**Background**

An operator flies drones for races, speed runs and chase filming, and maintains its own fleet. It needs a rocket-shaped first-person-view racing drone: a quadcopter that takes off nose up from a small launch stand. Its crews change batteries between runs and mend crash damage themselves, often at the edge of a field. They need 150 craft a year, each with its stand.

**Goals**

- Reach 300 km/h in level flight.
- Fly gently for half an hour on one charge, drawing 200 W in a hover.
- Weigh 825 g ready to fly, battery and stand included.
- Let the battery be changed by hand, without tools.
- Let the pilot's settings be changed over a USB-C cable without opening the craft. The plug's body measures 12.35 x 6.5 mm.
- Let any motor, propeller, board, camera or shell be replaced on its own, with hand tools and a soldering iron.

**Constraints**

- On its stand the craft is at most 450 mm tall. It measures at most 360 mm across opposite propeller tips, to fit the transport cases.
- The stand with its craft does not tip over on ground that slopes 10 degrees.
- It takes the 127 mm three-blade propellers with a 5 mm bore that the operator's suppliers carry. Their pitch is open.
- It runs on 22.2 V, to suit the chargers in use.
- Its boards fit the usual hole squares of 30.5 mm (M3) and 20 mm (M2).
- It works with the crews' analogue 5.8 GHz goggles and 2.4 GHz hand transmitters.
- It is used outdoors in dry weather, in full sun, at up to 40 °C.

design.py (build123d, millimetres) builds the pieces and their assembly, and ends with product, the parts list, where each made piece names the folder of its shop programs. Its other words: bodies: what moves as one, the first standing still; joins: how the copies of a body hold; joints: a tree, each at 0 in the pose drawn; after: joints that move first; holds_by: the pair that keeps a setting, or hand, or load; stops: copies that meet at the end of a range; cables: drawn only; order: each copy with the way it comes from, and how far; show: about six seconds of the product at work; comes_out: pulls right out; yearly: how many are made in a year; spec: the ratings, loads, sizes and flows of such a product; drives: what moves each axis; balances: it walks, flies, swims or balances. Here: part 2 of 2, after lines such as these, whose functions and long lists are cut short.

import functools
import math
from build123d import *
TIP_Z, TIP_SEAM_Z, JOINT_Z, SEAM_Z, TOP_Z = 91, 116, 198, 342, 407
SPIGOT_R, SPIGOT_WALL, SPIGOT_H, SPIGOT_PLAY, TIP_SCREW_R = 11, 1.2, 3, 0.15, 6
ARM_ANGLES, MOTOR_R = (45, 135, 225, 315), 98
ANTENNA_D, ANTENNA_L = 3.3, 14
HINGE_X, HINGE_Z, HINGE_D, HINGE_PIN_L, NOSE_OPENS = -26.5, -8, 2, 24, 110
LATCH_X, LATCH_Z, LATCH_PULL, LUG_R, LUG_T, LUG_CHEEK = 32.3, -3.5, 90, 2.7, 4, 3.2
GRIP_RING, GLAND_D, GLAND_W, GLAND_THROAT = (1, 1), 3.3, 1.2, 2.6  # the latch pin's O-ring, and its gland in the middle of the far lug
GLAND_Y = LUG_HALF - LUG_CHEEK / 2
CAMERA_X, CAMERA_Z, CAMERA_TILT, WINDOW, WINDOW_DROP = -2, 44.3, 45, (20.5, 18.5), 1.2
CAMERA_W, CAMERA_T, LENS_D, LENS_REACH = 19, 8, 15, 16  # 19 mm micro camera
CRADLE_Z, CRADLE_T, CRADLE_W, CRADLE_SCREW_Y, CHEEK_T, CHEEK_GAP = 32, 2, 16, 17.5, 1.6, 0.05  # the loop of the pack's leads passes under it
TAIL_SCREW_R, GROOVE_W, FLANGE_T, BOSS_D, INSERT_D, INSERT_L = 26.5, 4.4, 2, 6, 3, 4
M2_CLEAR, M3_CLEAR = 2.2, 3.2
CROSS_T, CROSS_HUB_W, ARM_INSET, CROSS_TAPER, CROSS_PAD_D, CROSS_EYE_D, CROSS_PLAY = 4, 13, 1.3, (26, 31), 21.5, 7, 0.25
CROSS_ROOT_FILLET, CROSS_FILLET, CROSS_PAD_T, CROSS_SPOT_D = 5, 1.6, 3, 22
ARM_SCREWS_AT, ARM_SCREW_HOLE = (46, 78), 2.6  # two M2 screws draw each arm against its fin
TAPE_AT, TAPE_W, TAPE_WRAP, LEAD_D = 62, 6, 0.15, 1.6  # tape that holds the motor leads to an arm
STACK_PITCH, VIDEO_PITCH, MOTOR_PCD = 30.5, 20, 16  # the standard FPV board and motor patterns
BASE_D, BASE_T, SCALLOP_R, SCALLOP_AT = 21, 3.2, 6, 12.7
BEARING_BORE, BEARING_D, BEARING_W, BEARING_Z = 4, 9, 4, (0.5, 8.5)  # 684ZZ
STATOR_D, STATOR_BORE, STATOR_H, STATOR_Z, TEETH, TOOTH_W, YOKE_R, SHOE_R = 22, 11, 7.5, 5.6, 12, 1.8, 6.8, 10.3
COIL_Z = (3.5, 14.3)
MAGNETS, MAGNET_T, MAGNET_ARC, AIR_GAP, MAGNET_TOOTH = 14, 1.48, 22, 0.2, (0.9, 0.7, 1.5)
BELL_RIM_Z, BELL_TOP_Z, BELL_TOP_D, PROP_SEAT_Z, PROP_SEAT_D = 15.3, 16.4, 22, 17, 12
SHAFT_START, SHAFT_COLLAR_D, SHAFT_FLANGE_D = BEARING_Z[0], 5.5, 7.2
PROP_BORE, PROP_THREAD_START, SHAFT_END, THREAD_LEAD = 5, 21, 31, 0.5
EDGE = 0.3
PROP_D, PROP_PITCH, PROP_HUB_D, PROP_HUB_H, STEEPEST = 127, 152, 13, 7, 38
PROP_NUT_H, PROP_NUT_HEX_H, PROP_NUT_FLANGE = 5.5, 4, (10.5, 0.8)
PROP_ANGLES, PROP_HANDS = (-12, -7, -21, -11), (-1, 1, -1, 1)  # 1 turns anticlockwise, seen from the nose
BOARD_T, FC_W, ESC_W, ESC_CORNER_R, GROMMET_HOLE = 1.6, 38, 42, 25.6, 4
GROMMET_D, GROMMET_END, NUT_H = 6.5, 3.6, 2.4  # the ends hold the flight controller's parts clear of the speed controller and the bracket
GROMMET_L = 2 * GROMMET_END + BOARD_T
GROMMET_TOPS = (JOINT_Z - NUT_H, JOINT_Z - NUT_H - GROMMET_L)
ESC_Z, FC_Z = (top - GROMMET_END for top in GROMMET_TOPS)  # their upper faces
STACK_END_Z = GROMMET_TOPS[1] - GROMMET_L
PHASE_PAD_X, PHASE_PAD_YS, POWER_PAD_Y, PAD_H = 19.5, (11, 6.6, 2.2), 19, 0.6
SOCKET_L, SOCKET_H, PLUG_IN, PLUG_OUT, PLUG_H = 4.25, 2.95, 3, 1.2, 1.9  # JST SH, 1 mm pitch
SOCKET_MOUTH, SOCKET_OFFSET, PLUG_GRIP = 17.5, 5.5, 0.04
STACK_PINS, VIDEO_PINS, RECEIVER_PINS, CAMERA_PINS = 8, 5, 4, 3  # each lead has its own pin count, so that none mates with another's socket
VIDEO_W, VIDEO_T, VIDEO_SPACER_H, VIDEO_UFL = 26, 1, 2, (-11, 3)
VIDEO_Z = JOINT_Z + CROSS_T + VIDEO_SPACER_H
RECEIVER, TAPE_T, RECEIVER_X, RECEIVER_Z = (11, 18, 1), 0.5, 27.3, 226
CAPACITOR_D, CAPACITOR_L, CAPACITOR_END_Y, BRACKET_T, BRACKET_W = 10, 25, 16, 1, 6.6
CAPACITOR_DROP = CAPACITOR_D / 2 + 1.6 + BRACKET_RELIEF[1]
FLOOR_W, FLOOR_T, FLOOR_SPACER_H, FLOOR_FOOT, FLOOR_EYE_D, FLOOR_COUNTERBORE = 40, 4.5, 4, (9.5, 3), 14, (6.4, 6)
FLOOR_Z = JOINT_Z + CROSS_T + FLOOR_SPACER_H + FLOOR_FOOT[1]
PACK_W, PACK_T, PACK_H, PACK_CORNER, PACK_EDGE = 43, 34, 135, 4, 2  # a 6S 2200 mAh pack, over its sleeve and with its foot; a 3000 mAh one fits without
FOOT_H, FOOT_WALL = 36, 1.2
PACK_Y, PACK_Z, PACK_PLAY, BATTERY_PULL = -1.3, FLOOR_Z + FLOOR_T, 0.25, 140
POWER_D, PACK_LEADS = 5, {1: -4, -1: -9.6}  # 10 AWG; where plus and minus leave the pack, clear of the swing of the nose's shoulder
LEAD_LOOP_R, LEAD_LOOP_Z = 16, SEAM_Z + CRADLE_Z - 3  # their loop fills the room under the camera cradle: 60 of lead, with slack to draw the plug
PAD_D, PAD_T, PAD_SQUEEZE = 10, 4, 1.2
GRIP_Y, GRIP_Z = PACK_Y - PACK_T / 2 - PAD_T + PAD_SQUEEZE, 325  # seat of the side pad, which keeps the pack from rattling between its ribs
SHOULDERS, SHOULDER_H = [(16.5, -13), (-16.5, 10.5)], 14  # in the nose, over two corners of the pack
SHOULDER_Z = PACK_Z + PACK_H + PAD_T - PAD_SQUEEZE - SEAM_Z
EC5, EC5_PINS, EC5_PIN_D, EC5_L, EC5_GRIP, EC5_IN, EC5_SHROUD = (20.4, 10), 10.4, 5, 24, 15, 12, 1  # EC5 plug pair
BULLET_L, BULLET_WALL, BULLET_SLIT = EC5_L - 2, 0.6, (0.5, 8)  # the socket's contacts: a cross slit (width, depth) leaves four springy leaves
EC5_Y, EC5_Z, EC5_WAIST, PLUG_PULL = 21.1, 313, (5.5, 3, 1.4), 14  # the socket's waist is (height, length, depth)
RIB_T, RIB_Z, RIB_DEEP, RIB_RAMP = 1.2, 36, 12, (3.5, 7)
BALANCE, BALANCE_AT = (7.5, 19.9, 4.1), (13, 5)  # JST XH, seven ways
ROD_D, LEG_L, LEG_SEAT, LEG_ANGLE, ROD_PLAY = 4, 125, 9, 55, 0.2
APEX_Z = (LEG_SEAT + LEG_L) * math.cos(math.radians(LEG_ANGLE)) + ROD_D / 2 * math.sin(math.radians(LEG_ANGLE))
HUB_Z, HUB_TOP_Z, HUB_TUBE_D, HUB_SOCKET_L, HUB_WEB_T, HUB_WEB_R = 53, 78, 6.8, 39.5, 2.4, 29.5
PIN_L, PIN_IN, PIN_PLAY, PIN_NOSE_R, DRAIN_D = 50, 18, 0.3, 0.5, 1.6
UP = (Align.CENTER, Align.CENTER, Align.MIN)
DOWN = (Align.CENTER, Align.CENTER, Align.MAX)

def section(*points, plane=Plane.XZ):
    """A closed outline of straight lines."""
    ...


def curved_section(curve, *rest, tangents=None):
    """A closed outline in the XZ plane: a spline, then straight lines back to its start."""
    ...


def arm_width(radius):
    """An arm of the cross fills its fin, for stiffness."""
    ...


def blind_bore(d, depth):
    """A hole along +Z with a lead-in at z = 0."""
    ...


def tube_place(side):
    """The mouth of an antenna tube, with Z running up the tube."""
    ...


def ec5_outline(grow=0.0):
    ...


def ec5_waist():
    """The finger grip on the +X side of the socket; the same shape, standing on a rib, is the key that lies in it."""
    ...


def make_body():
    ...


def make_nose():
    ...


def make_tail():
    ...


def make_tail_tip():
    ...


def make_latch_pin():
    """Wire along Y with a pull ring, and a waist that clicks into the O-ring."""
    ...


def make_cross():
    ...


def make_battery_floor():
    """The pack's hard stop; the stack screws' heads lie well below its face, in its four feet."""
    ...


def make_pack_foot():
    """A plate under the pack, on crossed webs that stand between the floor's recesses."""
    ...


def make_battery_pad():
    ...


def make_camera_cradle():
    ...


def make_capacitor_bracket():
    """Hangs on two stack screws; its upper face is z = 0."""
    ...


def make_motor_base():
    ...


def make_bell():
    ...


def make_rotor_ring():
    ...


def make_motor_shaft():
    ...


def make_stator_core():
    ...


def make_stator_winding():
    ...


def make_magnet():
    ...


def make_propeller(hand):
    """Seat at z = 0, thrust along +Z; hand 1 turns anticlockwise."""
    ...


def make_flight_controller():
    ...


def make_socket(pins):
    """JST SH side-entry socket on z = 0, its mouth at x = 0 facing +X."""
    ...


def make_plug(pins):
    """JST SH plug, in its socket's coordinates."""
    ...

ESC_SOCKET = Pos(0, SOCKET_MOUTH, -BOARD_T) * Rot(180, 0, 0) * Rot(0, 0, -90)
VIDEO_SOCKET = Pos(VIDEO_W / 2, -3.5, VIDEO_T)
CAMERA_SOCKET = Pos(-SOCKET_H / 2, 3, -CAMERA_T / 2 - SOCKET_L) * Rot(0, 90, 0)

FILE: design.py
def make_speed_controller():
    """Upper face at z = 0."""
    with BuildPart() as esc:
        with BuildSketch():
            Rectangle(ESC_W, ESC_W)
            Circle(ESC_CORNER_R, mode=Mode.INTERSECT)
            with GridLocations(STACK_PITCH, STACK_PITCH, 2, 2):
                Circle(GROMMET_HOLE / 2, mode=Mode.SUBTRACT)
        extrude(amount=-BOARD_T)
        with GridLocations(22, 1, 2, 1):
            with GridLocations(6.6, 3.8, 2, 6):
                Box(5.6, 3.3, 1, align=UP)  # 24 MOSFETs
        with Locations(*[(x * PHASE_PAD_X, y * pad_y) for x in (1, -1) for y in (1, -1) for pad_y in PHASE_PAD_YS]):
            Box(2.6, 2.8, PAD_H, align=UP)
        with Locations(*[(side * EC5_PINS / 2, POWER_PAD_Y) for side in (1, -1)]):
            Box(6, 3.6, PAD_H, align=UP)
        with Locations((0, 13)):
            Box(6.3, 3.2, 0.8, align=UP)  # current shunt
        with Locations((0, 0, -BOARD_T)):
            with GridLocations(9, 12, 4, 2):
                Box(4, 4, 0.9, align=DOWN)  # four controllers and four gate drivers
        with Locations(ESC_SOCKET):
            add(make_socket(STACK_PINS))
    return esc.part


def make_video_transmitter():
    with BuildPart() as transmitter:
        with BuildSketch():
            RectangleRounded(VIDEO_W, VIDEO_W, (VIDEO_W - VIDEO_PITCH) / 2)
            with GridLocations(VIDEO_PITCH, VIDEO_PITCH, 2, 2):
                Circle(M2_CLEAR / 2, mode=Mode.SUBTRACT)
        extrude(amount=VIDEO_T)
        with Locations((0, 0, VIDEO_T)):
            Box(16, 12, 2.4, align=UP)  # shield
        with Locations((*VIDEO_UFL, VIDEO_T)):
            Cylinder(1.3, 2.2, align=UP)  # U.FL antenna plug
        with Locations(VIDEO_SOCKET):
            add(make_socket(VIDEO_PINS))
    return transmitter.part


def make_receiver():
    """Lying on its tape, long side along Y."""
    with BuildPart() as receiver:
        Box(RECEIVER[0] - 3, RECEIVER[1] - 2, TAPE_T, align=UP)
        with Locations((0, 0, TAPE_T)):
            Box(*RECEIVER, align=UP)
        with Locations((0, 0, TAPE_T + RECEIVER[2])):
            with GridLocations(1, 5.5, 1, 2):
                Box(4.5, 4.5, 0.9, align=UP)  # radio and processor
            with Locations((0, RECEIVER[1] / 2 - 1.6)):
                Cylinder(1.3, 1.8, align=UP)  # U.FL antenna plug
    return receiver.part


def make_antenna():
    with BuildPart() as antenna:
        Cylinder(ANTENNA_D / 2, ANTENNA_L, align=UP)
        fillet(antenna.edges().sort_by(Axis.Z)[0], 0.8)
    return antenna.part


def make_camera():
    """Origin on the axis of its side screws, looking along +Z."""
    with BuildPart() as camera:
        with BuildSketch():
            RectangleRounded(CAMERA_W, CAMERA_W, 2.5)
        extrude(amount=CAMERA_T / 2, both=True)
        revolve(section((0, 0), (6, 0), (6, LENS_REACH - 6), (LENS_D / 2, LENS_REACH - 4.5), (LENS_D / 2, LENS_REACH), (0, LENS_REACH)), Axis.Z)  # M12 lens
        with Locations(*[(0, side * CAMERA_W / 2) for side in (1, -1)]):
            Cylinder(2 / 2, 7, rotation=(90, 0, 0), mode=Mode.SUBTRACT)  # M2
        with Locations(CAMERA_SOCKET):
            add(make_socket(CAMERA_PINS))
    return camera.part


def make_camera_glass():
    with BuildPart() as glass:
        revolve(curved_section([(LENS_D / 2 - 1.3, LENS_REACH), (0, LENS_REACH + 1.6)], (0, LENS_REACH), tangents=((-1, 0.55), (-1, 0))), Axis.Z)
    return glass.part


def make_capacitor():
    with BuildPart() as capacitor:
        Cylinder(CAPACITOR_D / 2, CAPACITOR_L, align=UP)
        fillet(capacitor.edges().filter_by(GeomType.CIRCLE), 0.5)
    return capacitor.part


def make_battery():
    """Six pouch cells in their shrink sleeve; the balance plug lies on top."""
    with BuildPart() as pack:
        with BuildSketch():
            RectangleRounded(PACK_W, PACK_T, PACK_CORNER)
        extrude(amount=PACK_H - FOOT_H)
        fillet(pack.edges().filter_by(Plane.XY), PACK_EDGE)
        with Locations((*BALANCE_AT, PACK_H - FOOT_H)):
            Box(*BALANCE, align=UP)
    return pack.part


def make_battery_socket():
    with BuildPart() as socket:
        extrude(ec5_outline(), EC5_L)
        extrude(ec5_outline(-EC5_SHROUD).translate((0, 0, EC5_L)), -EC5_IN, mode=Mode.SUBTRACT)
        with PolarLocations(0, 2):
            add(ec5_waist(), mode=Mode.SUBTRACT)
        with GridLocations(EC5_PINS, 1, 2, 1):
            Hole((EC5_PIN_D + PLUG_GRIP) / 2)  # seats of the bullet contacts
        with Locations((0, EC5[1] / 2 - EC5_SHROUD)):
            Box(1.6, EC5_SHROUD, EC5_L, align=UP)  # polarity key
    return socket.part


def make_bullet():
    """A contact of the socket, drawn as it stands before the plug squeezes its leaves."""
    radius = (EC5_PIN_D + PLUG_GRIP) / 2
    with BuildPart() as bullet:
        Cylinder(radius, BULLET_L, align=UP)
        chamfer(bullet.edges().sort_by(Axis.Z)[-1], EDGE)
        with Locations((0, 0, BULLET_L)):
            Cylinder(radius - BULLET_WALL, BULLET_SLIT[1], align=DOWN, mode=Mode.SUBTRACT)
            with PolarLocations(0, 2, 45, 180):
                Box(2 * EC5_PIN_D, *BULLET_SLIT, align=DOWN, mode=Mode.SUBTRACT)
    return bullet.part


def make_battery_plug():
    """Its shoulder is z = 0."""
    with BuildPart() as plug:
        extrude(ec5_outline(), EC5_GRIP)
        extrude(ec5_outline(-EC5_SHROUD - 0.05), 0.5 - EC5_IN)
        chamfer(plug.edges().group_by(Axis.Z)[0] + plug.edges().group_by(Axis.Z)[-1], 0.6)
        with GridLocations(EC5_PINS, 1, 2, 1):
            Cylinder(EC5_PIN_D / 2, EC5_IN, align=DOWN, mode=Mode.SUBTRACT)
        with Locations((0, EC5[1] / 2 - EC5_SHROUD)):
            Box(1.8, EC5_SHROUD + 0.2, EC5_IN, align=DOWN, mode=Mode.SUBTRACT)  # keyway
    return plug.part


# Stand

def leg_place(angle):
    """Z runs down a leg from the point where the four meet."""
    return Rot(0, 0, angle) * Rot(0, 180 - LEG_ANGLE, 0)


def make_stand_hub():
    """Origin where the legs' axes meet."""
    bottom, top = HUB_Z - APEX_Z, HUB_TOP_Z - APEX_Z
    legs = [leg_place(angle) for angle in ARM_ANGLES]
    lean = math.radians(LEG_ANGLE)
    web = section((0, bottom), (HUB_WEB_R, bottom), (HUB_SOCKET_L * math.sin(lean) - 0.5, 0.3 - HUB_SOCKET_L * math.cos(lean)), (0, 0))
    with BuildPart() as hub:
        with Locations(*legs):
            with Locations((0, 0, 2)):
                Cylinder(HUB_TUBE_D / 2, HUB_SOCKET_L - 2, align=UP)
        for angle in ARM_ANGLES:
            extrude(web.rotate(Axis.Z, angle), HUB_WEB_T / 2, both=True)
        with Locations((0, 0, bottom)):
            Cylinder(HUB_TUBE_D / 2 + 0.4, top - bottom, align=UP)
        with Locations((0, 0, bottom)):
            Box(4 * HUB_SOCKET_L, 4 * HUB_SOCKET_L, top - bottom, align=UP, mode=Mode.INTERSECT)
        with Locations(*[leg * Pos(0, 0, HUB_SOCKET_L) * Rot(180, 0, 0) for leg in legs]):
            add(blind_bore(ROD_D + ROD_PLAY, HUB_SOCKET_L - LEG_SEAT), mode=Mode.SUBTRACT)
        with Locations(Pos(0, 0, top) * Rot(180, 0, 0)):
            add(blind_bore(ROD_D + ROD_PLAY, HUB_TOP_Z - (TIP_Z + PIN_IN - PIN_L)), mode=Mode.SUBTRACT)
    return hub.part


def make_stand_leg():
    with BuildPart() as leg:
        Cylinder(ROD_D / 2, LEG_L, align=UP)
    return leg.part


def make_stand_pin():
    with BuildPart() as pin:
        Cylinder(ROD_D / 2, PIN_L, align=UP)
        fillet(pin.edges().sort_by(Axis.Z)[-1], PIN_NOSE_R)
    return pin.part


# Standard parts

HEADS = {2: (3.8, 2, 1.5), 3: (5.5, 3, 2.5)}  # ISO 4762: head diameter, height, key
NUT_FLATS = 5.5  # ISO 4032 M3


@functools.cache
def make_cap_screw(d, length):
    head_d, head_h, key = HEADS[d]
    with BuildPart() as screw:
        Cylinder(head_d / 2, head_h, align=UP)
        chamfer(screw.edges().sort_by(Axis.Z)[-1], head_h / 12)
        Cylinder(d / 2, length, align=DOWN)
        with BuildSketch(Plane.XY.offset(head_h)):
            RegularPolygon(key / 2, 6, major_radius=False)
        extrude(amount=-0.55 * head_h, mode=Mode.SUBTRACT)
    return screw.part


def make_button_screw(length):
    """ISO 7380 M3."""
    with BuildPart() as screw:
        revolve(curved_section([(2.85, 0.25), (2.3, 1), (1.2, 1.65)], (0, 1.65), (0, -length), (1.5, -length), (1.5, 0), (2.85, 0)), Axis.Z)
        with BuildSketch(Plane.XY.offset(1.65)):
            RegularPolygon(1, 6, major_radius=False)
        extrude(amount=-1, mode=Mode.SUBTRACT)
    return screw.part


def make_stack_nut(nylon=0.0):
    with BuildPart() as nut:
        with BuildSketch():
            RegularPolygon(NUT_FLATS / 2, 6, major_radius=False)
        extrude(amount=NUT_H)
        if nylon:
            Cylinder(NUT_FLATS / 2 - 0.15, NUT_H + nylon, align=UP)
        Hole(3 / 2)
    return nut.part


def make_propeller_nut():
    with BuildPart() as nut:
        Cylinder(PROP_NUT_FLANGE[0] / 2, PROP_NUT_FLANGE[1], align=UP)
        with BuildSketch():
            RegularPolygon(4, 6, major_radius=False)
        extrude(amount=PROP_NUT_HEX_H)
        Cylinder(3.7, PROP_NUT_H, align=UP)
        fillet(nut.edges().sort_by(Axis.Z)[-1], 0.8)
        Hole(PROP_BORE / 2)
    return nut.part


def make_sleeve(bore, outside, height, align=UP):
    """A washer, spacer, insert or bearing ring."""
    with BuildPart() as sleeve:
        Cylinder(outside / 2, height, align=align)
        Hole(bore / 2)
    return sleeve.part


def make_hinge_pin():
    with BuildPart() as pin:
        Cylinder(HINGE_D / 2, HINGE_PIN_L, align=UP)
        chamfer(pin.edges().filter_by(GeomType.CIRCLE), EDGE)
    return pin.part


def make_grip_ring():
    with BuildPart() as ring:
        Torus(sum(GRIP_RING) / 2, GRIP_RING[1] / 2)
    return ring.part


def make_lead_tape():
    """Stuck to both flanks of an arm, under its three leads; the arm's underside is z = 0."""
    with BuildPart() as tape:
        for end in (-TAPE_W / 2, TAPE_W / 2):
            flank = arm_width(TAPE_AT + end) / 2
            inner, outer = ([(flank + grow, CROSS_T), (flank + grow, -0.5), (flank - 1 + grow, -LEAD_D - 0.1 - grow)] for grow in (0, TAPE_WRAP))
            half = inner[::-1] + outer
            with BuildSketch(Plane.YZ.offset(end)):
                add(section(*half, *[(-y, z) for y, z in half[::-1]], plane=Plane.XY))
        loft(ruled=True)
    return tape.part


def make_grommet():
    with BuildPart() as grommet:
        Cylinder(GROMMET_HOLE / 2, GROMMET_L, align=DOWN)
        with Locations((0, 0, 0), (0, 0, GROMMET_END - GROMMET_L)):
            Cylinder(GROMMET_D / 2, GROMMET_END, align=DOWN)
        Hole(3 / 2)
    return grommet.part


# Places

FLIP = Rot(180, 0, 0)
AT_JOINT, AT_SEAM = Pos(0, 0, JOINT_Z), Pos(0, 0, SEAM_Z)
ARMS = [AT_JOINT * Rot(0, 0, angle) for angle in ARM_ANGLES]
ARM_SCREWS = [Rot(0, 0, angle) * Pos(radius, 0, 0) for angle in ARM_ANGLES for radius in ARM_SCREWS_AT]
MOTORS = [Rot(0, 0, angle) * Pos(MOTOR_R, 0, JOINT_Z) * FLIP for angle in ARM_ANGLES]
MOTOR_HOLES = [Rot(0, 0, 45 + 90 * k) * Pos(MOTOR_PCD / 2, 0, 0) for k in range(4)]
PROPS = [Pos(motor.position.X, motor.position.Y, JOINT_Z - PROP_SEAT_Z) * Rot(0, 0, angle) for motor, angle in zip(MOTORS, PROP_ANGLES)]
CORNERS = [(1, 1), (-1, 1), (-1, -1), (1, -1)]
STACK = [Pos(x * STACK_PITCH / 2, y * STACK_PITCH / 2, 0) for x, y in CORNERS]
VIDEO_HOLES = [Pos(x * VIDEO_PITCH / 2, y * VIDEO_PITCH / 2, 0) for x, y in CORNERS]
TAIL_SCREWS = [Rot(0, 0, 90 * k) * Pos(TAIL_SCREW_R, 0, JOINT_Z) for k in range(4)]
TIP_SCREWS = [Pos(side * TIP_SCREW_R, 0, TIP_SEAM_Z) * FLIP for side in (1, -1)]  # these point down
CRADLE_SCREWS = [Pos(0, side * CRADLE_SCREW_Y, SEAM_Z + CRADLE_Z) for side in (1, -1)]
AT_ESC, AT_FC, AT_VIDEO = Pos(0, 0, ESC_Z), Pos(0, 0, FC_Z) * Rot(0, 180, 0), Pos(0, 0, VIDEO_Z)
AT_CAMERA = AT_SEAM * Pos(CAMERA_X, 0, CAMERA_Z) * Rot(0, CAMERA_TILT, 0)
AT_RECEIVER = Location(Plane((RECEIVER_X, 0, RECEIVER_Z), x_dir=(0, -1, 0), z_dir=(-1, 0, 0)))
# Sockets on the flight controller, in its own coordinates: (x, y of the mouth, the way it faces)
FC_SOCKETS = {"stack": (0, SOCKET_MOUTH, 90), "camera": (SOCKET_MOUTH, SOCKET_OFFSET, 0), "video": (-SOCKET_MOUTH, -SOCKET_OFFSET, 180), "receiver": (-SOCKET_MOUTH, SOCKET_OFFSET, 180)}
AT_SOCKET = {name: AT_FC * Pos(x, y, BOARD_T) * Rot(0, 0, way) for name, (x, y, way) in FC_SOCKETS.items()}

if __name__ == "__main__":
    base, bell, rotor_ring, shaft = make_motor_base(), make_bell(), make_rotor_ring(), make_motor_shaft()
    core, winding, magnet = make_stator_core(), make_stator_winding(), make_magnet()
    inner_ring, outer_ring = make_sleeve(BEARING_BORE, 5.6, BEARING_W), make_sleeve(6, BEARING_D, BEARING_W)
    cw_propeller, ccw_propeller, propeller_nut = make_propeller(-1), make_propeller(1), make_propeller_nut()
    washer, insert = make_sleeve(M2_CLEAR, 5, 0.3), make_sleeve(2, INSERT_D, INSERT_L, DOWN)
    floor_spacer, video_spacer = make_sleeve(M3_CLEAR, 6, FLOOR_SPACER_H), make_sleeve(M2_CLEAR, 4, VIDEO_SPACER_H)
    stack_screw, stack_nut, lock_nut, grommet = make_button_screw(35), make_stack_nut(), make_stack_nut(1.6), make_grommet()
    lead_tape = make_lead_tape()
    stack_plug, video_plug, camera_plug = make_plug(STACK_PINS), make_plug(VIDEO_PINS), make_plug(CAMERA_PINS)
    bullet, pad, antenna, leg = make_bullet(), make_battery_pad(), make_antenna(), make_stand_leg()
    assembly = Compound(children=[
        Pos(0, 0, APEX_Z) * make_stand_hub(),  # Stand hub-1
        *[Pos(0, 0, APEX_Z) * leg_place(angle) * Pos(0, 0, LEG_SEAT) * leg for angle in ARM_ANGLES],  # Stand leg
        Pos(0, 0, TIP_Z + PIN_IN - PIN_L) * make_stand_pin(),  # Stand pin-1
        AT_JOINT * make_body(),  # Body shell-1
        AT_JOINT * make_tail(),  # Tail shell-1
        Pos(0, 0, TIP_Z) * make_tail_tip(),  # Tail tip-1
        AT_SEAM * make_nose(),  # Nose cone-1
        *[place * FLIP * insert for place in TAIL_SCREWS + [Pos(0, 0, CRADLE_T) * screw for screw in CRADLE_SCREWS] + [Pos(0, 0, JOINT_Z + CROSS_T) * screw for screw in ARM_SCREWS] + TIP_SCREWS],  # Insert
        *[place * FLIP * make_cap_screw(2, 6) for place in [Pos(0, 0, -FLANGE_T) * screw for screw in TAIL_SCREWS] + CRADLE_SCREWS + [screw * Pos(0, 0, -FLANGE_T) for screw in TIP_SCREWS]],  # Shell screw
        AT_SEAM * Pos(HINGE_X, HINGE_PIN_L / 2, HINGE_Z) * Rot(90, 0, 0) * make_hinge_pin(),  # Hinge pin-1
        AT_SEAM * Pos(LATCH_X, 0, LATCH_Z) * make_latch_pin(),  # Latch pin-1
        AT_SEAM * Pos(LATCH_X, GLAND_Y, LATCH_Z) * Rot(90, 0, 0) * make_grip_ring(),  # Latch O-ring-1
        AT_JOINT * make_cross(),  # Motor cross-1
        *[AT_JOINT * screw * FLIP * make_cap_screw(2, 8) for screw in ARM_SCREWS],  # Arm screw
        *[arm * Pos(TAPE_AT, 0, 0) * lead_tape for arm in ARMS],  # Lead tape
        *[motor * base for motor in MOTORS],  # Motor base
        *[motor * hole * Pos(0, 0, -CROSS_PAD_T) * FLIP * make_cap_screw(3, 6) for motor in MOTORS for hole in MOTOR_HOLES],  # Motor screw
        *[motor * Pos(0, 0, z) * outer_ring for motor in MOTORS for z in BEARING_Z],  # Bearing outer ring
        *[motor * Pos(0, 0, z) * inner_ring for motor in MOTORS for z in BEARING_Z],  # Bearing inner ring
        *[motor * core for motor in MOTORS],  # Motor stator
        *[motor * winding for motor in MOTORS],  # Motor winding
        *[motor * bell for motor in MOTORS],  # Motor bell
        *[motor * rotor_ring for motor in MOTORS],  # Motor rotor ring
        *[motor * Rot(0, 0, k * 360 / MAGNETS) * magnet for motor in MOTORS for k in range(MAGNETS)],  # Magnet
        *[motor * shaft for motor in MOTORS],  # Motor shaft
        *[motor * Pos(0, 0, SHAFT_START) * FLIP * washer for motor in MOTORS],  # Shaft washer
        *[motor * Pos(0, 0, SHAFT_START - 0.3) * FLIP * make_cap_screw(2, 4) for motor in MOTORS],  # Shaft screw
        *[place * cw_propeller for place in PROPS[0::2]],  # Propeller CW
        *[place * ccw_propeller for place in PROPS[1::2]],  # Propeller CCW
        *[motor * Pos(0, 0, PROP_SEAT_Z + PROP_HUB_H) * propeller_nut for motor in MOTORS],  # Propeller lock nut
        AT_VIDEO * make_video_transmitter(),  # Video transmitter-1
        *[hole * Pos(0, 0, VIDEO_Z + VIDEO_T) * make_cap_screw(2, 6) for hole in VIDEO_HOLES],  # Transmitter screw
        *[hole * Pos(0, 0, JOINT_Z + CROSS_T) * video_spacer for hole in VIDEO_HOLES],  # Transmitter spacer
        *[hole * Pos(0, 0, JOINT_Z + CROSS_T) * floor_spacer for hole in STACK],  # Floor spacer
        Pos(0, 0, FLOOR_Z) * make_battery_floor(),  # Battery floor-1
        *[hole * Pos(0, 0, PACK_Z - FLOOR_COUNTERBORE[1]) * stack_screw for hole in STACK],  # Stack screw
        *[hole * AT_JOINT * FLIP * Rot(0, 0, 30) * stack_nut for hole in STACK],  # Stack nut
        *[hole * Pos(0, 0, top) * grommet for top in GROMMET_TOPS for hole in STACK],  # Grommet
        AT_ESC * make_speed_controller(),  # Speed controller-1
        AT_FC * make_flight_controller(),  # Flight controller-1
        AT_SOCKET["stack"] * make_socket(STACK_PINS),  # Stack socket-1
        AT_SOCKET["video"] * make_socket(VIDEO_PINS),  # Video socket-1
        AT_SOCKET["camera"] * make_socket(CAMERA_PINS),  # Camera socket-1
        AT_SOCKET["receiver"] * make_socket(RECEIVER_PINS),  # Lead socket-1

        *[place * stack_plug for place in (AT_SOCKET["stack"], AT_ESC * ESC_SOCKET)],  # Stack plug
        *[place * video_plug for place in (AT_SOCKET["video"], AT_VIDEO * VIDEO_SOCKET)],  # Video plug
        *[place * camera_plug for place in (AT_SOCKET["camera"], AT_CAMERA * CAMERA_SOCKET)],  # Camera plug
        AT_SOCKET["receiver"] * make_plug(RECEIVER_PINS),  # Lead plug-1
        Pos(0, STACK_PITCH / 2, STACK_END_Z) * make_capacitor_bracket(),  # Capacitor bracket-1
        Pos(0, CAPACITOR_END_Y, STACK_END_Z - CAPACITOR_DROP) * Rot(90, 0, 0) * make_capacitor(),  # Capacitor-1
        *[hole * Pos(0, 0, STACK_END_Z - (BRACKET_T if hole.position.Y > 0 else 0)) * FLIP * lock_nut for hole in STACK],  # Stack lock nut
        AT_RECEIVER * make_receiver(),  # Receiver-1
        AT_JOINT * tube_place(180) * Pos(0, 0, 0.5) * antenna,  # Video antenna-1
        AT_JOINT * tube_place(0) * Pos(0, 0, 0.5) * antenna,  # Receiver antenna-1
        Pos(0, EC5_Y, EC5_Z) * make_battery_socket(),  # Battery socket-1
        *[Pos(side * EC5_PINS / 2, EC5_Y, EC5_Z) * bullet for side in (1, -1)],  # Bullet contact
        Pos(0, EC5_Y, EC5_Z + EC5_L) * make_battery_plug(),  # Battery plug-1
        Pos(0, PACK_Y, PACK_Z + FOOT_H) * make_battery(),  # Battery pack-1
        Pos(0, PACK_Y, PACK_Z) * make_pack_foot(),  # Pack foot-1
        *[place * pad for place in [AT_SEAM * Pos(x, y, SHOULDER_Z - PAD_T) for x, y in SHOULDERS] + [Pos(0, GRIP_Y, GRIP_Z) * Rot(-90, 0, 0)]],  # Battery pad
        AT_SEAM * Pos(0, 0, CRADLE_Z) * make_camera_cradle(),  # Camera cradle-1
        AT_CAMERA * make_camera(),  # Camera-1
        AT_CAMERA * make_camera_glass(),  # Camera glass-1
        *[AT_CAMERA * Rot(side * 90, 0, 0) * Pos(0, 0, CAMERA_W / 2 + CHEEK_GAP + CHEEK_T) * make_cap_screw(2, 4) for side in (1, -1)],  # Camera screw
    ])


def copies(name, first, last=None):
    return [f"{name}-{k}" for k in range(first, (last or first) + 1)]


def xyz(point):
    return [round(value, 3) for value in point]


def spot(place, x, y, z):
    """A point of a placed piece, in the product's frame."""
    return (place * Pos(x, y, z)).position


def heading(place, x, y, z):
    return spot(place, x, y, z) - place.position


def put(names, way=None, travel=30):
    step = {"put": names if isinstance(names, list) else [names]}
    return {**step, "from": xyz(way), "travel": travel} if way is not None else step


def cable(d, finish, *points):
    """Each point is (place, heading), on the airframe unless a body's name comes first."""
    rows = [point if isinstance(point[0], str) else ("airframe", *point) for point in points]
    return {"d": d, "finish": finish, "through": [[body, xyz(at), xyz(Vector(way).normalized())] for body, at, way in rows]}


def plug_end(socket, way=1, across=0):
    return spot(socket, PLUG_OUT, across, SOCKET_H / 2), heading(socket, way, 0, 0)


def ways(*colours):
    """The wires of a plug at 1 mm pitch: (offset from its middle, colour)."""
    return [(k - (len(colours) - 1) / 2, colour) for k, colour in enumerate(colours)]


ABOVE, BELOW = (0, 0, 1), (0, 0, -1)
ROTORS = range(1, 5)
PROPELLERS = ["Propeller CW-1", "Propeller CCW-1", "Propeller CW-2", "Propeller CCW-2"]
BODY_INSERTS, NOSE_INSERTS, TIP_INSERTS = copies("Insert", 1, 4) + copies("Insert", 7, 14), copies("Insert", 5, 6), copies("Insert", 15, 16)
BOARD_SOCKETS = ["Stack socket-1", "Video socket-1", "Camera socket-1", "Lead socket-1"]
SHELL_FINISH = "#2a222c plastic"
MOTOR = "brushless outrunner motor 2207.5, 1900 KV, 22.2 V, 45 A, sensorless, balanced, M5 shaft"
BATTERY_SOCKET, BULLETS = "EC5 connector, device side, 120 A", copies("Bullet contact", 1, 2)
CAMERA = "FPV micro camera 19 mm, 1200 TVL, 5 V 0.6 W"


def bearing_rings(n, ring):
    return copies(f"Bearing {ring} ring", 2 * n - 1, 2 * n)


def magnets(n):
    return copies("Magnet", (n - 1) * MAGNETS + 1, n * MAGNETS)


def stator_copies(n):
    return [f"Motor base-{n}", f"Motor stator-{n}", f"Motor winding-{n}", *bearing_rings(n, "outer")]


def bell_copies(n):
    return [*(f"{name}-{n}" for name in ("Motor bell", "Motor rotor ring", "Motor shaft", "Shaft washer", "Shaft screw")), *magnets(n), *bearing_rings(n, "inner")]


def motor_leads(angle):
    """Three leads, which part round the arm's screws, lie side by side under its tape, and fan out over the speed controller."""
    arm = Rot(0, 0, angle)
    x, y = (math.copysign(1, value) for value in tuple(heading(arm, 1, 0, 0))[:2])
    inward, leads, under_z = heading(arm, -1, 0, 0), [], JOINT_Z - LEAD_D / 2 - 0.05
    for k, (pad_y, (aside, drop)) in enumerate(zip(PHASE_PAD_YS, ((-2.8, 0), (2.4, LEAD_D), (2.8, 0)))):
        z = ESC_Z + PAD_H + 0.3 + 1.6 * k
        inner, outer = ((spot(arm, radius, aside, under_z - drop), inward) for radius in ARM_SCREWS_AT)
        points = [(spot(arm, MOTOR_R - SHOE_R + 0.6, 1.8 * (k - 1), JOINT_Z - COIL_Z[0]), inward), outer,
                  *((spot(arm, TAPE_AT + end * TAPE_W / 2, 1.8 * (k - 1), under_z), inward) for end in (1, -1)),
                  inner, (spot(arm, PHASE_PAD_X * math.sqrt(2) + 3, 0, z), inward), ((x * PHASE_PAD_X, y * (PHASE_PAD_X - 3), z), (0, -y, 0))]
        if k:
            points.append(((x * PHASE_PAD_X, y * (pad_y + 4.4 + 2 * k), z), (0, -y, 0)))
        leads.append(cable(LEAD_D, "black rubber", *points, ((x * PHASE_PAD_X, y * pad_y, ESC_Z + PAD_H + 0.3), (0, -y, -0.5 * k))))
    return leads


def power_leads(side, finish):
    """The pack's own lead, looped over to its plug; the lead from the socket to the speed controller; and the capacitor's."""
    pin_x, pack_x, pad_y, cap_x = side * EC5_PINS / 2, PACK_LEADS[side], POWER_PAD_Y + 0.4, side * 6.5
    pack_y, bend_z, cap_z = EC5_Y - 2 * LEAD_LOOP_R, LEAD_LOOP_Z - LEAD_LOOP_R, STACK_END_Z - CAPACITOR_DROP
    return [cable(POWER_D, finish, ("battery", (pack_x, pack_y, PACK_Z + PACK_H), ABOVE), ("battery", (pack_x, pack_y, bend_z), ABOVE),
                  ("battery", ((pack_x + pin_x) / 2, EC5_Y - LEAD_LOOP_R, LEAD_LOOP_Z), (pin_x - pack_x, 2 * LEAD_LOOP_R, 0)),
                  ("plug", (pin_x, EC5_Y, bend_z), BELOW), ("plug", (pin_x, EC5_Y, EC5_Z + EC5_L + EC5_GRIP), BELOW)),
            cable(POWER_D, finish, ((pin_x, EC5_Y, EC5_Z), BELOW), ((pin_x, pad_y, PACK_Z + 20), BELOW), ((pin_x, pad_y, ESC_Z + PAD_H), BELOW)),
            cable(1.2, finish, ((side * 2.5, CAPACITOR_END_Y, cap_z), (0, 1, 0)), ((cap_x, ESC_W / 2 - 0.7, cap_z + 7), ABOVE), ((cap_x, ESC_W / 2 - 0.7, ESC_Z - BOARD_T), ABOVE))]


def antenna_lead(side, *start):
    """Coax up between two ribs, in a wave of spare length, and over into the top of an antenna tube."""
    tube = AT_JOINT * tube_place(side)
    turn = Rot(0, 0, side)
    return cable(1.1, "grey rubber", *start, *((spot(turn, RISER_X + 1, 4.5 * (-1) ** k, PACK_Z + 36 + 14 * k), ABOVE) for k in range(5)),
                 (spot(turn, 22.4, 0, 319), ABOVE), (spot(turn, 25.8, 0, 322.9), heading(turn, 1, 0, 0)),
                 (spot(tube, 0, 0, 16.3), heading(tube, 0, 0, -1)), (spot(tube, 0, 0, ANTENNA_L + 0.5), heading(tube, 0, 0, -1)))


LIFT = 120
RISER_X, RISER_Z = 24, FC_Z + 2.5  # where the signal leads rise past the boards
HARNESS_Y = 22.3  # the loop from board to board, inside the back of a screw groove
CAMERA_RISER = (-22.9, -11.8)  # behind a rib, beside a corner of the pack
# The camera lead's spare length, for the open nose
SLACK_LOOP = [(-21.5, -12, 15, (0.1, 0, 1)), (-20, -6, 22, (0.1, 1, 0)), (-19, 0, 16, BELOW), (-17, -6, 10, (0.2, -1, 0)), (-15, -12, 16, ABOVE), (-14, -4, 28, (0, 1, 0.8))]

product = {
    "name": "Rocket-shaped 5 inch FPV racing drone (quadcopter) on its launch stand",
    "yearly": 150,
    "pieces": {
        "Nose cone": {"folder": "nose_cone", "material": "ASA", "finish": SHELL_FINISH},
        "Body shell": {"folder": "body_shell", "material": "ASA", "finish": SHELL_FINISH},
        "Tail shell": {"folder": "tail_shell", "material": "ASA", "finish": SHELL_FINISH},
        "Tail tip": {"folder": "tail_tip", "material": "ASA", "finish": SHELL_FINISH},
        "Stand hub": {"folder": "stand_hub", "material": "ASA", "finish": SHELL_FINISH},
        "Battery floor": {"folder": "battery_floor", "material": "ASA", "finish": "black plastic"},
        "Camera cradle": {"folder": "camera_cradle", "material": "ASA", "finish": "black plastic"},
        "Capacitor bracket": {"folder": "capacitor_bracket", "material": "ASA", "finish": "black plastic"},
        "Pack foot": {"folder": "pack_foot", "material": "ASA", "finish": "black plastic"},
        "Motor cross": {"folder": "motor_cross", "material": "aluminium 7075-T6", "finish": "black anodised",
                        "threads": [{"male": False, "d": 2, "pitch": 0.4, "from": xyz(spot(hole, 0, 0, CROSS_T)), "to": xyz(hole.position)} for hole in VIDEO_HOLES]},
        "Battery pad": {"folder": "battery_pad", "material": "foam", "finish": "dark grey foam"},
        "Latch pin": {"folder": "latch_pin", "material": "phosphor bronze", "finish": "phosphor bronze"},
        "Stand leg": {"folder": "stand_leg", "material": "aluminium 7075-T6", "finish": "#202022 anodised"},
        "Stand pin": {"folder": "stand_pin", "material": "aluminium 7075-T6", "finish": "#38383b anodised"},
        "Flight controller": {"folder": "flight_controller", "material": "FR4"},
        "Motor base": {"bought": MOTOR, "material": "aluminium", "finish": "#b87a3a anodised", "grams": 2.6,
                       "threads": [{"male": False, "d": 3, "pitch": 0.5, "from": xyz(hole.position), "to": xyz(spot(hole, 0, 0, BASE_T))} for hole in MOTOR_HOLES]},
        "Motor stator": {"bought": MOTOR, "material": "steel", "finish": "dark grey paint", "grams": 8},
        "Motor winding": {"bought": MOTOR, "material": "copper", "finish": "copper", "grams": 6},
        "Motor bell": {"bought": MOTOR, "material": "aluminium", "finish": "black anodised", "grams": 2},
        "Motor rotor ring": {"bought": MOTOR, "material": "steel", "finish": "black paint", "grams": 4.4},
        "Magnet": {"bought": MOTOR, "material": "steel", "finish": "nickel", "grams": 0.38},
        "Motor shaft": {"bought": MOTOR, "material": "steel", "finish": "blackened steel", "grams": 3.9,
                        "threads": [{"male": True, "d": PROP_BORE, "pitch": 0.8, "from": [0, 0, SHAFT_END], "to": [0, 0, PROP_THREAD_START]}]},
        "Bearing outer ring": {"bought": MOTOR, "material": "steel", "grams": 0.6},
        "Bearing inner ring": {"bought": MOTOR, "material": "steel", "grams": 0.3},
        "Shaft screw": {"bought": MOTOR, "material": "steel", "grams": 0.2},
        "Shaft washer": {"bought": MOTOR, "material": "brass", "finish": "brass", "grams": 0.04},
        "Propeller CW": {"bought": "three-blade propeller 5 x 6 inch, clockwise", "material": "PC", "finish": "black plastic", "grams": 4},
        "Propeller CCW": {"bought": "three-blade propeller 5 x 6 inch, counter-clockwise", "material": "PC", "finish": "black plastic", "grams": 4},
        "Propeller lock nut": {"bought": "nylon-insert flange lock nut M5, low, 8 across flats", "material": "aluminium", "finish": "black anodised", "grams": 0.5,
                               "threads": [{"male": False, "d": PROP_BORE, "pitch": 0.8, "from": [0, 0, 0], "to": [0, 0, PROP_NUT_H]}]},
        "Speed controller": {"bought": "4-in-1 brushless ESC, motor driver 4 x 45 A, 22.2 V, 30.5 mm holes", "material": "FR4", "finish": "#1d2a44 plastic", "grams": 14},
        "Capacitor": {"bought": "electrolytic capacitor 1000 uF 35 V, low ESR, 10 x 25", "material": "aluminium", "finish": "#20407a plastic", "grams": 3},
        "Video transmitter": {"bought": "video transmitter 5.8 GHz 600 mW, 9 V 3 W, 20 mm holes", "material": "FR4", "finish": "#8a1f1f plastic", "grams": 5},
        "Receiver": {"bought": "radio receiver 2.4 GHz, 5 V 0.5 W, on foam tape", "material": "FR4", "finish": "green plastic", "grams": 1},
        "Video antenna": {"bought": "sleeve antenna 5.8 GHz, U.FL", "material": "ABS", "finish": "black plastic", "grams": 1},
        "Receiver antenna": {"bought": "helical antenna 2.4 GHz, U.FL", "material": "ABS", "finish": "black plastic", "grams": 1},
        "Camera": {"bought": CAMERA, "material": "ABS", "finish": "black plastic", "grams": 8,
                   "threads": [{"male": False, "d": 2, "pitch": 0.4, "from": [0, side * CAMERA_W / 2, 0], "to": [0, side * (CAMERA_W / 2 - 3.5), 0]} for side in (1, -1)]},
        "Camera glass": {"bought": CAMERA, "material": "glass", "finish": "#10141c plastic", "grams": 0.4},
        "Battery pack": {"bought": "LiPo battery pack 6S, 22.2 V 2.2 Ah, 75 C, 99 x 43 x 34, with JST XH balance plug", "material": "PVC", "finish": "#2b6cb0 plastic", "grams": 323},
        "Battery plug": {"bought": "EC5 plug, battery side, 120 A", "material": "PA6", "finish": "blue plastic", "grams": 6},
        # The parts of one socket, 6 g
        "Battery socket": {"bought": BATTERY_SOCKET, "material": "PA6", "finish": "blue plastic", "grams": 2},
        "Bullet contact": {"bought": BATTERY_SOCKET, "material": "brass", "finish": "gold", "grams": 2},
        "Stack socket": {"bought": "JST SH socket SM08B-SRSS-TB", "material": "PA6", "finish": "white plastic", "grams": 0.2},
        "Video socket": {"bought": "JST SH socket SM05B-SRSS-TB", "material": "PA6", "finish": "white plastic", "grams": 0.1},
        "Lead socket": {"bought": "JST SH socket SM04B-SRSS-TB", "material": "PA6", "finish": "white plastic", "grams": 0.1},
        "Camera socket": {"bought": "JST SH socket SM03B-SRSS-TB", "material": "PA6", "finish": "white plastic", "grams": 0.1},
        "Stack plug": {"bought": "JST SH plug SHR-08V", "material": "PA6", "finish": "white plastic", "grams": 0.1},
        "Video plug": {"bought": "JST SH plug SHR-05V", "material": "PA6", "finish": "white plastic", "grams": 0.1},
        "Lead plug": {"bought": "JST SH plug SHR-04V", "material": "PA6", "finish": "white plastic", "grams": 0.1},
        "Camera plug": {"bought": "JST SH plug SHR-03V", "material": "PA6", "finish": "white plastic", "grams": 0.1},
        "Grommet": {"bought": "silicone grommet M3 for a 4 mm hole, 8.8 long", "material": "silicone", "finish": "red rubber", "grams": 0.2},
        "Floor spacer": {"bought": "nylon spacer 3.2 x 6 x 4", "material": "PA6", "finish": "black plastic", "grams": 0.1},
        "Transmitter spacer": {"bought": "nylon spacer 2.2 x 4 x 2", "material": "PA6", "finish": "black plastic", "grams": 0.02},
        "Lead tape": {"bought": "self-adhesive PVC tape 6 wide", "material": "PVC", "finish": "black plastic", "grams": 0.05},
        "Latch O-ring": {"bought": "ORING 1x1"},
        "Hinge pin": {"bought": "ISO2338 2x24"},
        "Insert": {"bought": "INSERT M2x4"},
        "Shell screw": {"bought": "ISO4762 M2x6", "finish": "blackened steel"},
        # Arm, motor and transmitter screws go in with a medium thread lock that is safe on plastics
        "Arm screw": {"bought": "ISO4762 M2x8", "finish": "blackened steel"},
        "Motor screw": {"bought": "ISO4762 M3x6"},
        "Transmitter screw": {"bought": "ISO4762 M2x6"},
        "Camera screw": {"bought": "ISO4762 M2x4"},
        "Stack screw": {"bought": "ISO7380 M3x35"},
        "Stack nut": {"bought": "ISO4032 M3"},
        "Stack lock nut": {"bought": "ISO10511 M3"},
    },
    "bodies": {
        "stand": ["Stand hub-1", "Stand pin-1", *copies("Stand leg", 1, 4)],
        "airframe": [*(f"{name}-1" for name in ("Body shell", "Tail shell", "Tail tip", "Hinge pin", "Motor cross", "Battery floor", "Speed controller", "Flight controller", "Lead plug", "Camera plug",
                                                "Video transmitter", "Receiver", "Video antenna", "Receiver antenna", "Capacitor", "Capacitor bracket", "Battery socket", "Latch O-ring")),
                     *(copy for name in ("Shell screw", "Transmitter screw", "Transmitter spacer", "Floor spacer", "Stack screw", "Stack nut", "Stack lock nut", "Lead tape") for copy in copies(name, 1, 4)),
                     *(copy for n in ROTORS for copy in stator_copies(n)), *BODY_INSERTS, *TIP_INSERTS, *copies("Shell screw", 7, 8), *copies("Arm screw", 1, 8),
                     *copies("Motor screw", 1, 16), *copies("Grommet", 1, 8), *BULLETS, *BOARD_SOCKETS, *copies("Stack plug", 1, 2), *copies("Video plug", 1, 2), "Battery pad-3"],
        "nose": ["Nose cone-1", "Camera cradle-1", "Camera-1", "Camera glass-1", "Camera plug-2", *copies("Battery pad", 1, 2), *copies("Camera screw", 1, 2), *NOSE_INSERTS, *copies("Shell screw", 5, 6)],
        "latch": ["Latch pin-1"],
        "battery": ["Battery pack-1", "Pack foot-1"],
        "plug": ["Battery plug-1"],
        **{f"rotor {n}": [*bell_copies(n), PROPELLERS[n - 1], f"Propeller lock nut-{n}"] for n in ROTORS},
    },
    "joins": [
        # Epoxy for the stand's rods; the hinge pin is tapped in, and the inserts are pressed in hot
        *([rod, "Stand hub-1", "glue"] for rod in ("Stand pin-1", *copies("Stand leg", 1, 4))),
        ["Hinge pin-1", "Body shell-1", "press"], *([insert, "Tail tip-1", "press"] for insert in TIP_INSERTS),
        *([insert, "Body shell-1", "press"] for insert in BODY_INSERTS), *([insert, "Nose cone-1", "press"] for insert in NOSE_INSERTS),
        ["Battery socket-1", "Body shell-1", "snap"],
        # Pads, tapes and receiver stick by their own adhesive, and the pack's foot by thin double-sided tape; antennas and capacitor lie in silicone, which peels off for service
        ["Pack foot-1", "Battery pack-1", "glue"],
        *([pad, "Nose cone-1", "glue"] for pad in copies("Battery pad", 1, 2)), *([tape, "Motor cross-1", "glue"] for tape in copies("Lead tape", 1, 4)),
        *([part, "Body shell-1", "glue"] for part in ("Video antenna-1", "Receiver antenna-1", "Receiver-1", "Battery pad-3")), ["Capacitor-1", "Capacitor bracket-1", "glue"],
        *([socket, "Flight controller-1", "solder"] for socket in BOARD_SOCKETS),
        # JST plugs are pushed home by hand, and held by their friction lock
        *([socket.replace("socket", "plug"), socket, "press"] for socket in BOARD_SOCKETS),
        ["Stack plug-2", "Speed controller-1", "press"], ["Video plug-2", "Video transmitter-1", "press"], ["Camera plug-2", "Camera-1", "press"],
    ],
    "joints": [
        {"name": "lift-off", "type": "slide", "on": "stand", "moves": "airframe", "at": [0, 0, TIP_Z + PIN_IN], "axis": [0, 0, 1], "range": [0, LIFT], "comes_out": True},
        *({"name": f"rotor {n}", "type": "hinge", "on": "airframe", "moves": f"rotor {n}", "at": xyz(spot(MOTORS[n - 1], 0, 0, STATOR_Z)), "axis": [0, 0, PROP_HANDS[n - 1]]} for n in ROTORS),
        {"name": "latch", "type": "slide", "on": "airframe", "moves": "latch", "at": [LATCH_X, 0, SEAM_Z + LATCH_Z], "axis": [0, -1, 0], "range": [0, LATCH_PULL], "comes_out": True,
         "holds_by": ["Latch pin-1", "Latch O-ring-1"]},
        # Shut, the nose is held by the latch pin; open, it lies past centre on its stop
        {"name": "nose", "type": "hinge", "on": "airframe", "moves": "nose", "at": [HINGE_X, 0, SEAM_Z + HINGE_Z], "axis": [0, -1, 0], "range": [0, NOSE_OPENS], "after": {"latch": LATCH_PULL}, "holds_by": "hand"},
        # The pack slides in between its ribs; its plug is then pushed home by hand, and sticks on the socket's sprung contacts
        {"name": "battery", "type": "slide", "on": "airframe", "moves": "battery", "at": [0, PACK_Y, PACK_Z], "axis": [0, 0, 1], "range": [0, BATTERY_PULL], "comes_out": True,
         "after": {"latch": LATCH_PULL, "nose": NOSE_OPENS, "plug": PLUG_PULL}, "holds_by": ["Battery pack-1", "Battery pad-3"]},
        {"name": "plug", "type": "slide", "on": "battery", "moves": "plug", "at": [0, EC5_Y, EC5_Z + EC5_L], "axis": [0, 0, 1], "range": [0, PLUG_PULL], "comes_out": True,
         "after": {"latch": LATCH_PULL, "nose": NOSE_OPENS}, "holds_by": ["Battery plug-1", "Bullet contact-1"]},
    ],
    "stops": [{"joint": "lift-off", "at": 0, "between": ["Tail tip-1", "Stand pin-1"]}, {"joint": "battery", "at": 0, "between": ["Pack foot-1", "Battery floor-1"]},
              {"joint": "plug", "at": 0, "between": ["Battery plug-1", "Battery socket-1"]},
              {"joint": "nose", "at": 0, "between": ["Nose cone-1", "Body shell-1"]}, {"joint": "nose", "at": NOSE_OPENS, "between": ["Nose cone-1", "Body shell-1"]}],
    # Ratings are of one motor, at 24 A and 40 A; the speed is what the pack's voltage gives with all four at their rated current
    "drives": [{"joint": f"rotor {n}", "by": [f"Motor stator-{n}", f"Motor rotor ring-{n}"], "rated": 0.12, "peak": 0.2, "speed": 36000 * 6} for n in ROTORS],
    "balances": True,
    # Battery rail: the pack's 22.2 V (25.2 V full) and 165 A, through the EC5 pair and two 10 AWG leads to the speed controller, with 1000 uF across its pads.
    # The four motors take 96 A lasting, and 160 A for a second. As in all racing craft there is no fuse, which would drop the craft; the speed controller limits each bridge.
    # Motors 1 to 4: each on one 45 A bridge of the speed controller, by three 20 AWG leads; sensorless, braked electrically, so no encoder or brake leads.
    # Flight controller: battery rail at 0.25 A, four DShot signals, current and telemetry by the eight-wire harness; gyro and barometer are on the board, on its 3.3 V rail.
    # 5 V rail, 1 A, from the flight controller: camera (0.12 A, with video) by a three-wire lead, and receiver (0.1 A, with its serial link) by a four-wire lead.
    # 9 V rail, 0.5 A, from the flight controller: video transmitter (0.35 A, with video, its ground, and control) by a five-wire lead. Each radio has a coax to its antenna.
    # Stop: the arming switch on the hand transmitter and the signal-loss failsafe cut the drives; pulling the EC5 plug isolates the craft.
    # Nothing cuts a flat pack off: the flight controller measures its voltage and warns the pilot.
    "cables": [
        *(lead for angle in ARM_ANGLES for lead in motor_leads(angle)),
        *power_leads(1, "red rubber"), *power_leads(-1, "black rubber"),
        *(cable(0.8, f"{colour} rubber", plug_end(AT_ESC * ESC_SOCKET, 1, y), ((y, HARNESS_Y, (ESC_Z + FC_Z - SOCKET_H) / 2 - BOARD_T), BELOW), plug_end(AT_SOCKET["stack"], -1, y))
          for y, colour in ways("red", "black", *["white"] * 4, "green", "blue")),
        cable(1.6, "yellow rubber", plug_end(AT_SOCKET["video"]), ((RISER_X, -SOCKET_OFFSET, RISER_Z), ABOVE), ((RISER_X - 0.5, -SOCKET_OFFSET, JOINT_Z + 1), ABOVE), plug_end(AT_VIDEO * VIDEO_SOCKET, -1)),
        *(cable(0.8, f"{colour} rubber", plug_end(AT_SOCKET["receiver"], 1, y), ((RISER_X, SOCKET_OFFSET - y, RISER_Z), ABOVE), ((RISER_X - 0.5, SOCKET_OFFSET + 0.5 - y, JOINT_Z + CROSS_T), ABOVE),
                (spot(AT_RECEIVER, 1.5 * y, 3 - RECEIVER[1] / 2, TAPE_T + RECEIVER[2] + 0.4), (0.3, 0, 1))) for y, colour in ways("red", "black", "white", "yellow")),
        cable(1.6, "yellow rubber", plug_end(AT_SOCKET["camera"]), ((-RISER_X, SOCKET_OFFSET, RISER_Z), ABOVE), ((-RISER_X, SOCKET_OFFSET, JOINT_Z + CROSS_T), ABOVE),
              ((-RISER_X - 1, -3, PACK_Z + 2), (0, -1, 1)), ((*CAMERA_RISER, JOINT_Z + RIB_Z - 4), ABOVE), ((*CAMERA_RISER, SEAM_Z), ABOVE),
              *(("nose", (x, y, SEAM_Z + z), way) for x, y, z, way in SLACK_LOOP), ("nose", *plug_end(AT_CAMERA * CAMERA_SOCKET, -1))),
        antenna_lead(180, (spot(AT_VIDEO, VIDEO_UFL[0] - 1.3, VIDEO_UFL[1], VIDEO_T + 1.2), (-1, -0.2, 0)), ((-22.4, 0, PACK_Z), ABOVE)),
        antenna_lead(0, (spot(AT_RECEIVER, 0, RECEIVER[1] / 2 - 0.3, TAPE_T + RECEIVER[2] + 1.1), ABOVE)),
    ],
    # All soldering is done on the open frame: the battery socket stands on its leads, and the video antenna on its coax, while the body is lowered over them.
    # The camera lead is then dropped down the bay to the flight controller; its upper end reaches out of the mouth to the camera. For service the same steps are undone.
    "order": [
        {"group": "speed controller", "steps": [put("Speed controller-1"), put(copies("Grommet", 1, 4), ABOVE, 15)]},
        {"group": "flight controller", "steps": [put("Flight controller-1"), put(BOARD_SOCKETS, BELOW, 10), put(copies("Grommet", 5, 8), BELOW, 15)]},
        {"group": "frame", "steps": [
            put("Motor cross-1"), *(put(stator_copies(n) + bell_copies(n), BELOW) for n in ROTORS), put(copies("Motor screw", 1, 16), ABOVE, 15), put(copies("Lead tape", 1, 4), BELOW, 10),
            put(copies("Transmitter spacer", 1, 4), ABOVE, 15), put("Video transmitter-1", ABOVE, 15), put(copies("Transmitter screw", 1, 4), ABOVE, 15),
            put("Video plug-2", (1, 0, 0), 20), put(copies("Floor spacer", 1, 4), ABOVE, 15), put("Battery floor-1", ABOVE, 15), put(copies("Stack screw", 1, 4), ABOVE, 50),
            put(copies("Stack nut", 1, 4), BELOW), put("@speed controller", BELOW), put("@flight controller", BELOW), put(copies("Stack plug", 1, 2), (0, 1, 0), 15), put("Video plug-1", (1, 0, 0), 15),
            put("Capacitor bracket-1", BELOW, 20), put(copies("Stack lock nut", 1, 4), BELOW, 15), put("Capacitor-1", (0, 1, 0), 40)]},
        {"group": "body", "steps": [put("Body shell-1"), put(BODY_INSERTS, BELOW, 15), {"put": ["Latch O-ring-1"], "path": [[-10, 0, 0], [0, 0, 15]]}, {"put": ["Battery pad-3"], "path": [[0, 8, 0], [0, 0, 30]]},
                                    put("Receiver antenna-1", heading(tube_place(0), 0, 0, 1), 45), {"put": ["Receiver-1"], "path": [[-10, 0, 0], [0, 0, -45]]}]},
        {"group": "tip", "steps": [put("Tail tip-1"), put(TIP_INSERTS, ABOVE, 15)]},
        {"group": "tail", "steps": [put("Tail shell-1"), put("@tip", BELOW, 15), put(copies("Shell screw", 7, 8), ABOVE, 95)]},
        {"group": "airframe", "steps": [
            put("@frame"), put("@body", ABOVE, 60), put(copies("Arm screw", 1, 8), BELOW, 40),
            {"put": ["Battery socket-1", *BULLETS], "path": [[0, -12, 0], [0, 0, 40]]}, put("Video antenna-1", heading(tube_place(180), 0, 0, 1), 45),
            put("Camera plug-1", (-1, 0, 0), 15), put("Lead plug-1", (1, 0, 0), 15), put("@tail", BELOW, 50), put(copies("Shell screw", 1, 4), BELOW, 50),
            put(PROPELLERS, BELOW, 20), put(copies("Propeller lock nut", 1, 4), BELOW, 15)]},
        {"group": "camera", "steps": [put("Camera cradle-1"), put(["Camera-1", "Camera glass-1"], ABOVE), put("Camera screw-1", (0, -1, 0), 12), put("Camera screw-2", (0, 1, 0), 12),
                                      put("Camera plug-2", heading(AT_CAMERA, 0, 0, -1), 5)]},
        {"group": "nose", "steps": [put("Nose cone-1"), put(NOSE_INSERTS, BELOW, 45), put("@camera", BELOW, 75), put(copies("Shell screw", 5, 6), BELOW, 45), put(copies("Battery pad", 1, 2), BELOW, 25)]},
        {"group": "battery", "steps": [put("Battery pack-1"), put("Pack foot-1", BELOW, 15)]},
        {"group": "craft", "steps": [put("@airframe"), put("@battery", ABOVE, BATTERY_PULL), put("Battery plug-1", ABOVE), put("@nose", ABOVE, 45),
                                     put("Hinge pin-1", (0, -1, 0), 35), put("Latch pin-1", (0, -1, 0), 20)]},
        put("Stand hub-1"), *(put(f"Stand leg-{k + 1}", heading(leg_place(angle), 0, 0, 1), 40) for k, angle in enumerate(ARM_ANGLES)), put("Stand pin-1", ABOVE),
        put("@craft", ABOVE, 40),
    ],
    "show": [
        {"move": {"latch": LATCH_PULL}, "seconds": 0.4}, {"move": {"nose": NOSE_OPENS}, "seconds": 0.5}, {"move": {"plug": PLUG_PULL}, "seconds": 0.2}, {"move": {"battery": BATTERY_PULL}, "seconds": 0.4},
        {"move": {"battery": 0}, "seconds": 0.4}, {"move": {"plug": 0}, "seconds": 0.2}, {"move": {"nose": 0}, "seconds": 0.5}, {"move": {"latch": 0}, "seconds": 0.4},
        {"move": {f"rotor {n}": 1080 for n in ROTORS}, "seconds": 1, "steady": True},
        {"move": {"lift-off": LIFT, **{f"rotor {n}": 3600 for n in ROTORS}}, "seconds": 1.6, "steady": True},
        {"move": {"lift-off": 0, **{f"rotor {n}": 5760 for n in ROTORS}}, "seconds": 1.6, "steady": True},
    ],
    "spec": {"grams": 825, "size": [None, None, TOP_Z], "volts": 22.2, "watts": 200, "run_hours": 0.5, "use": "outdoor"},
}
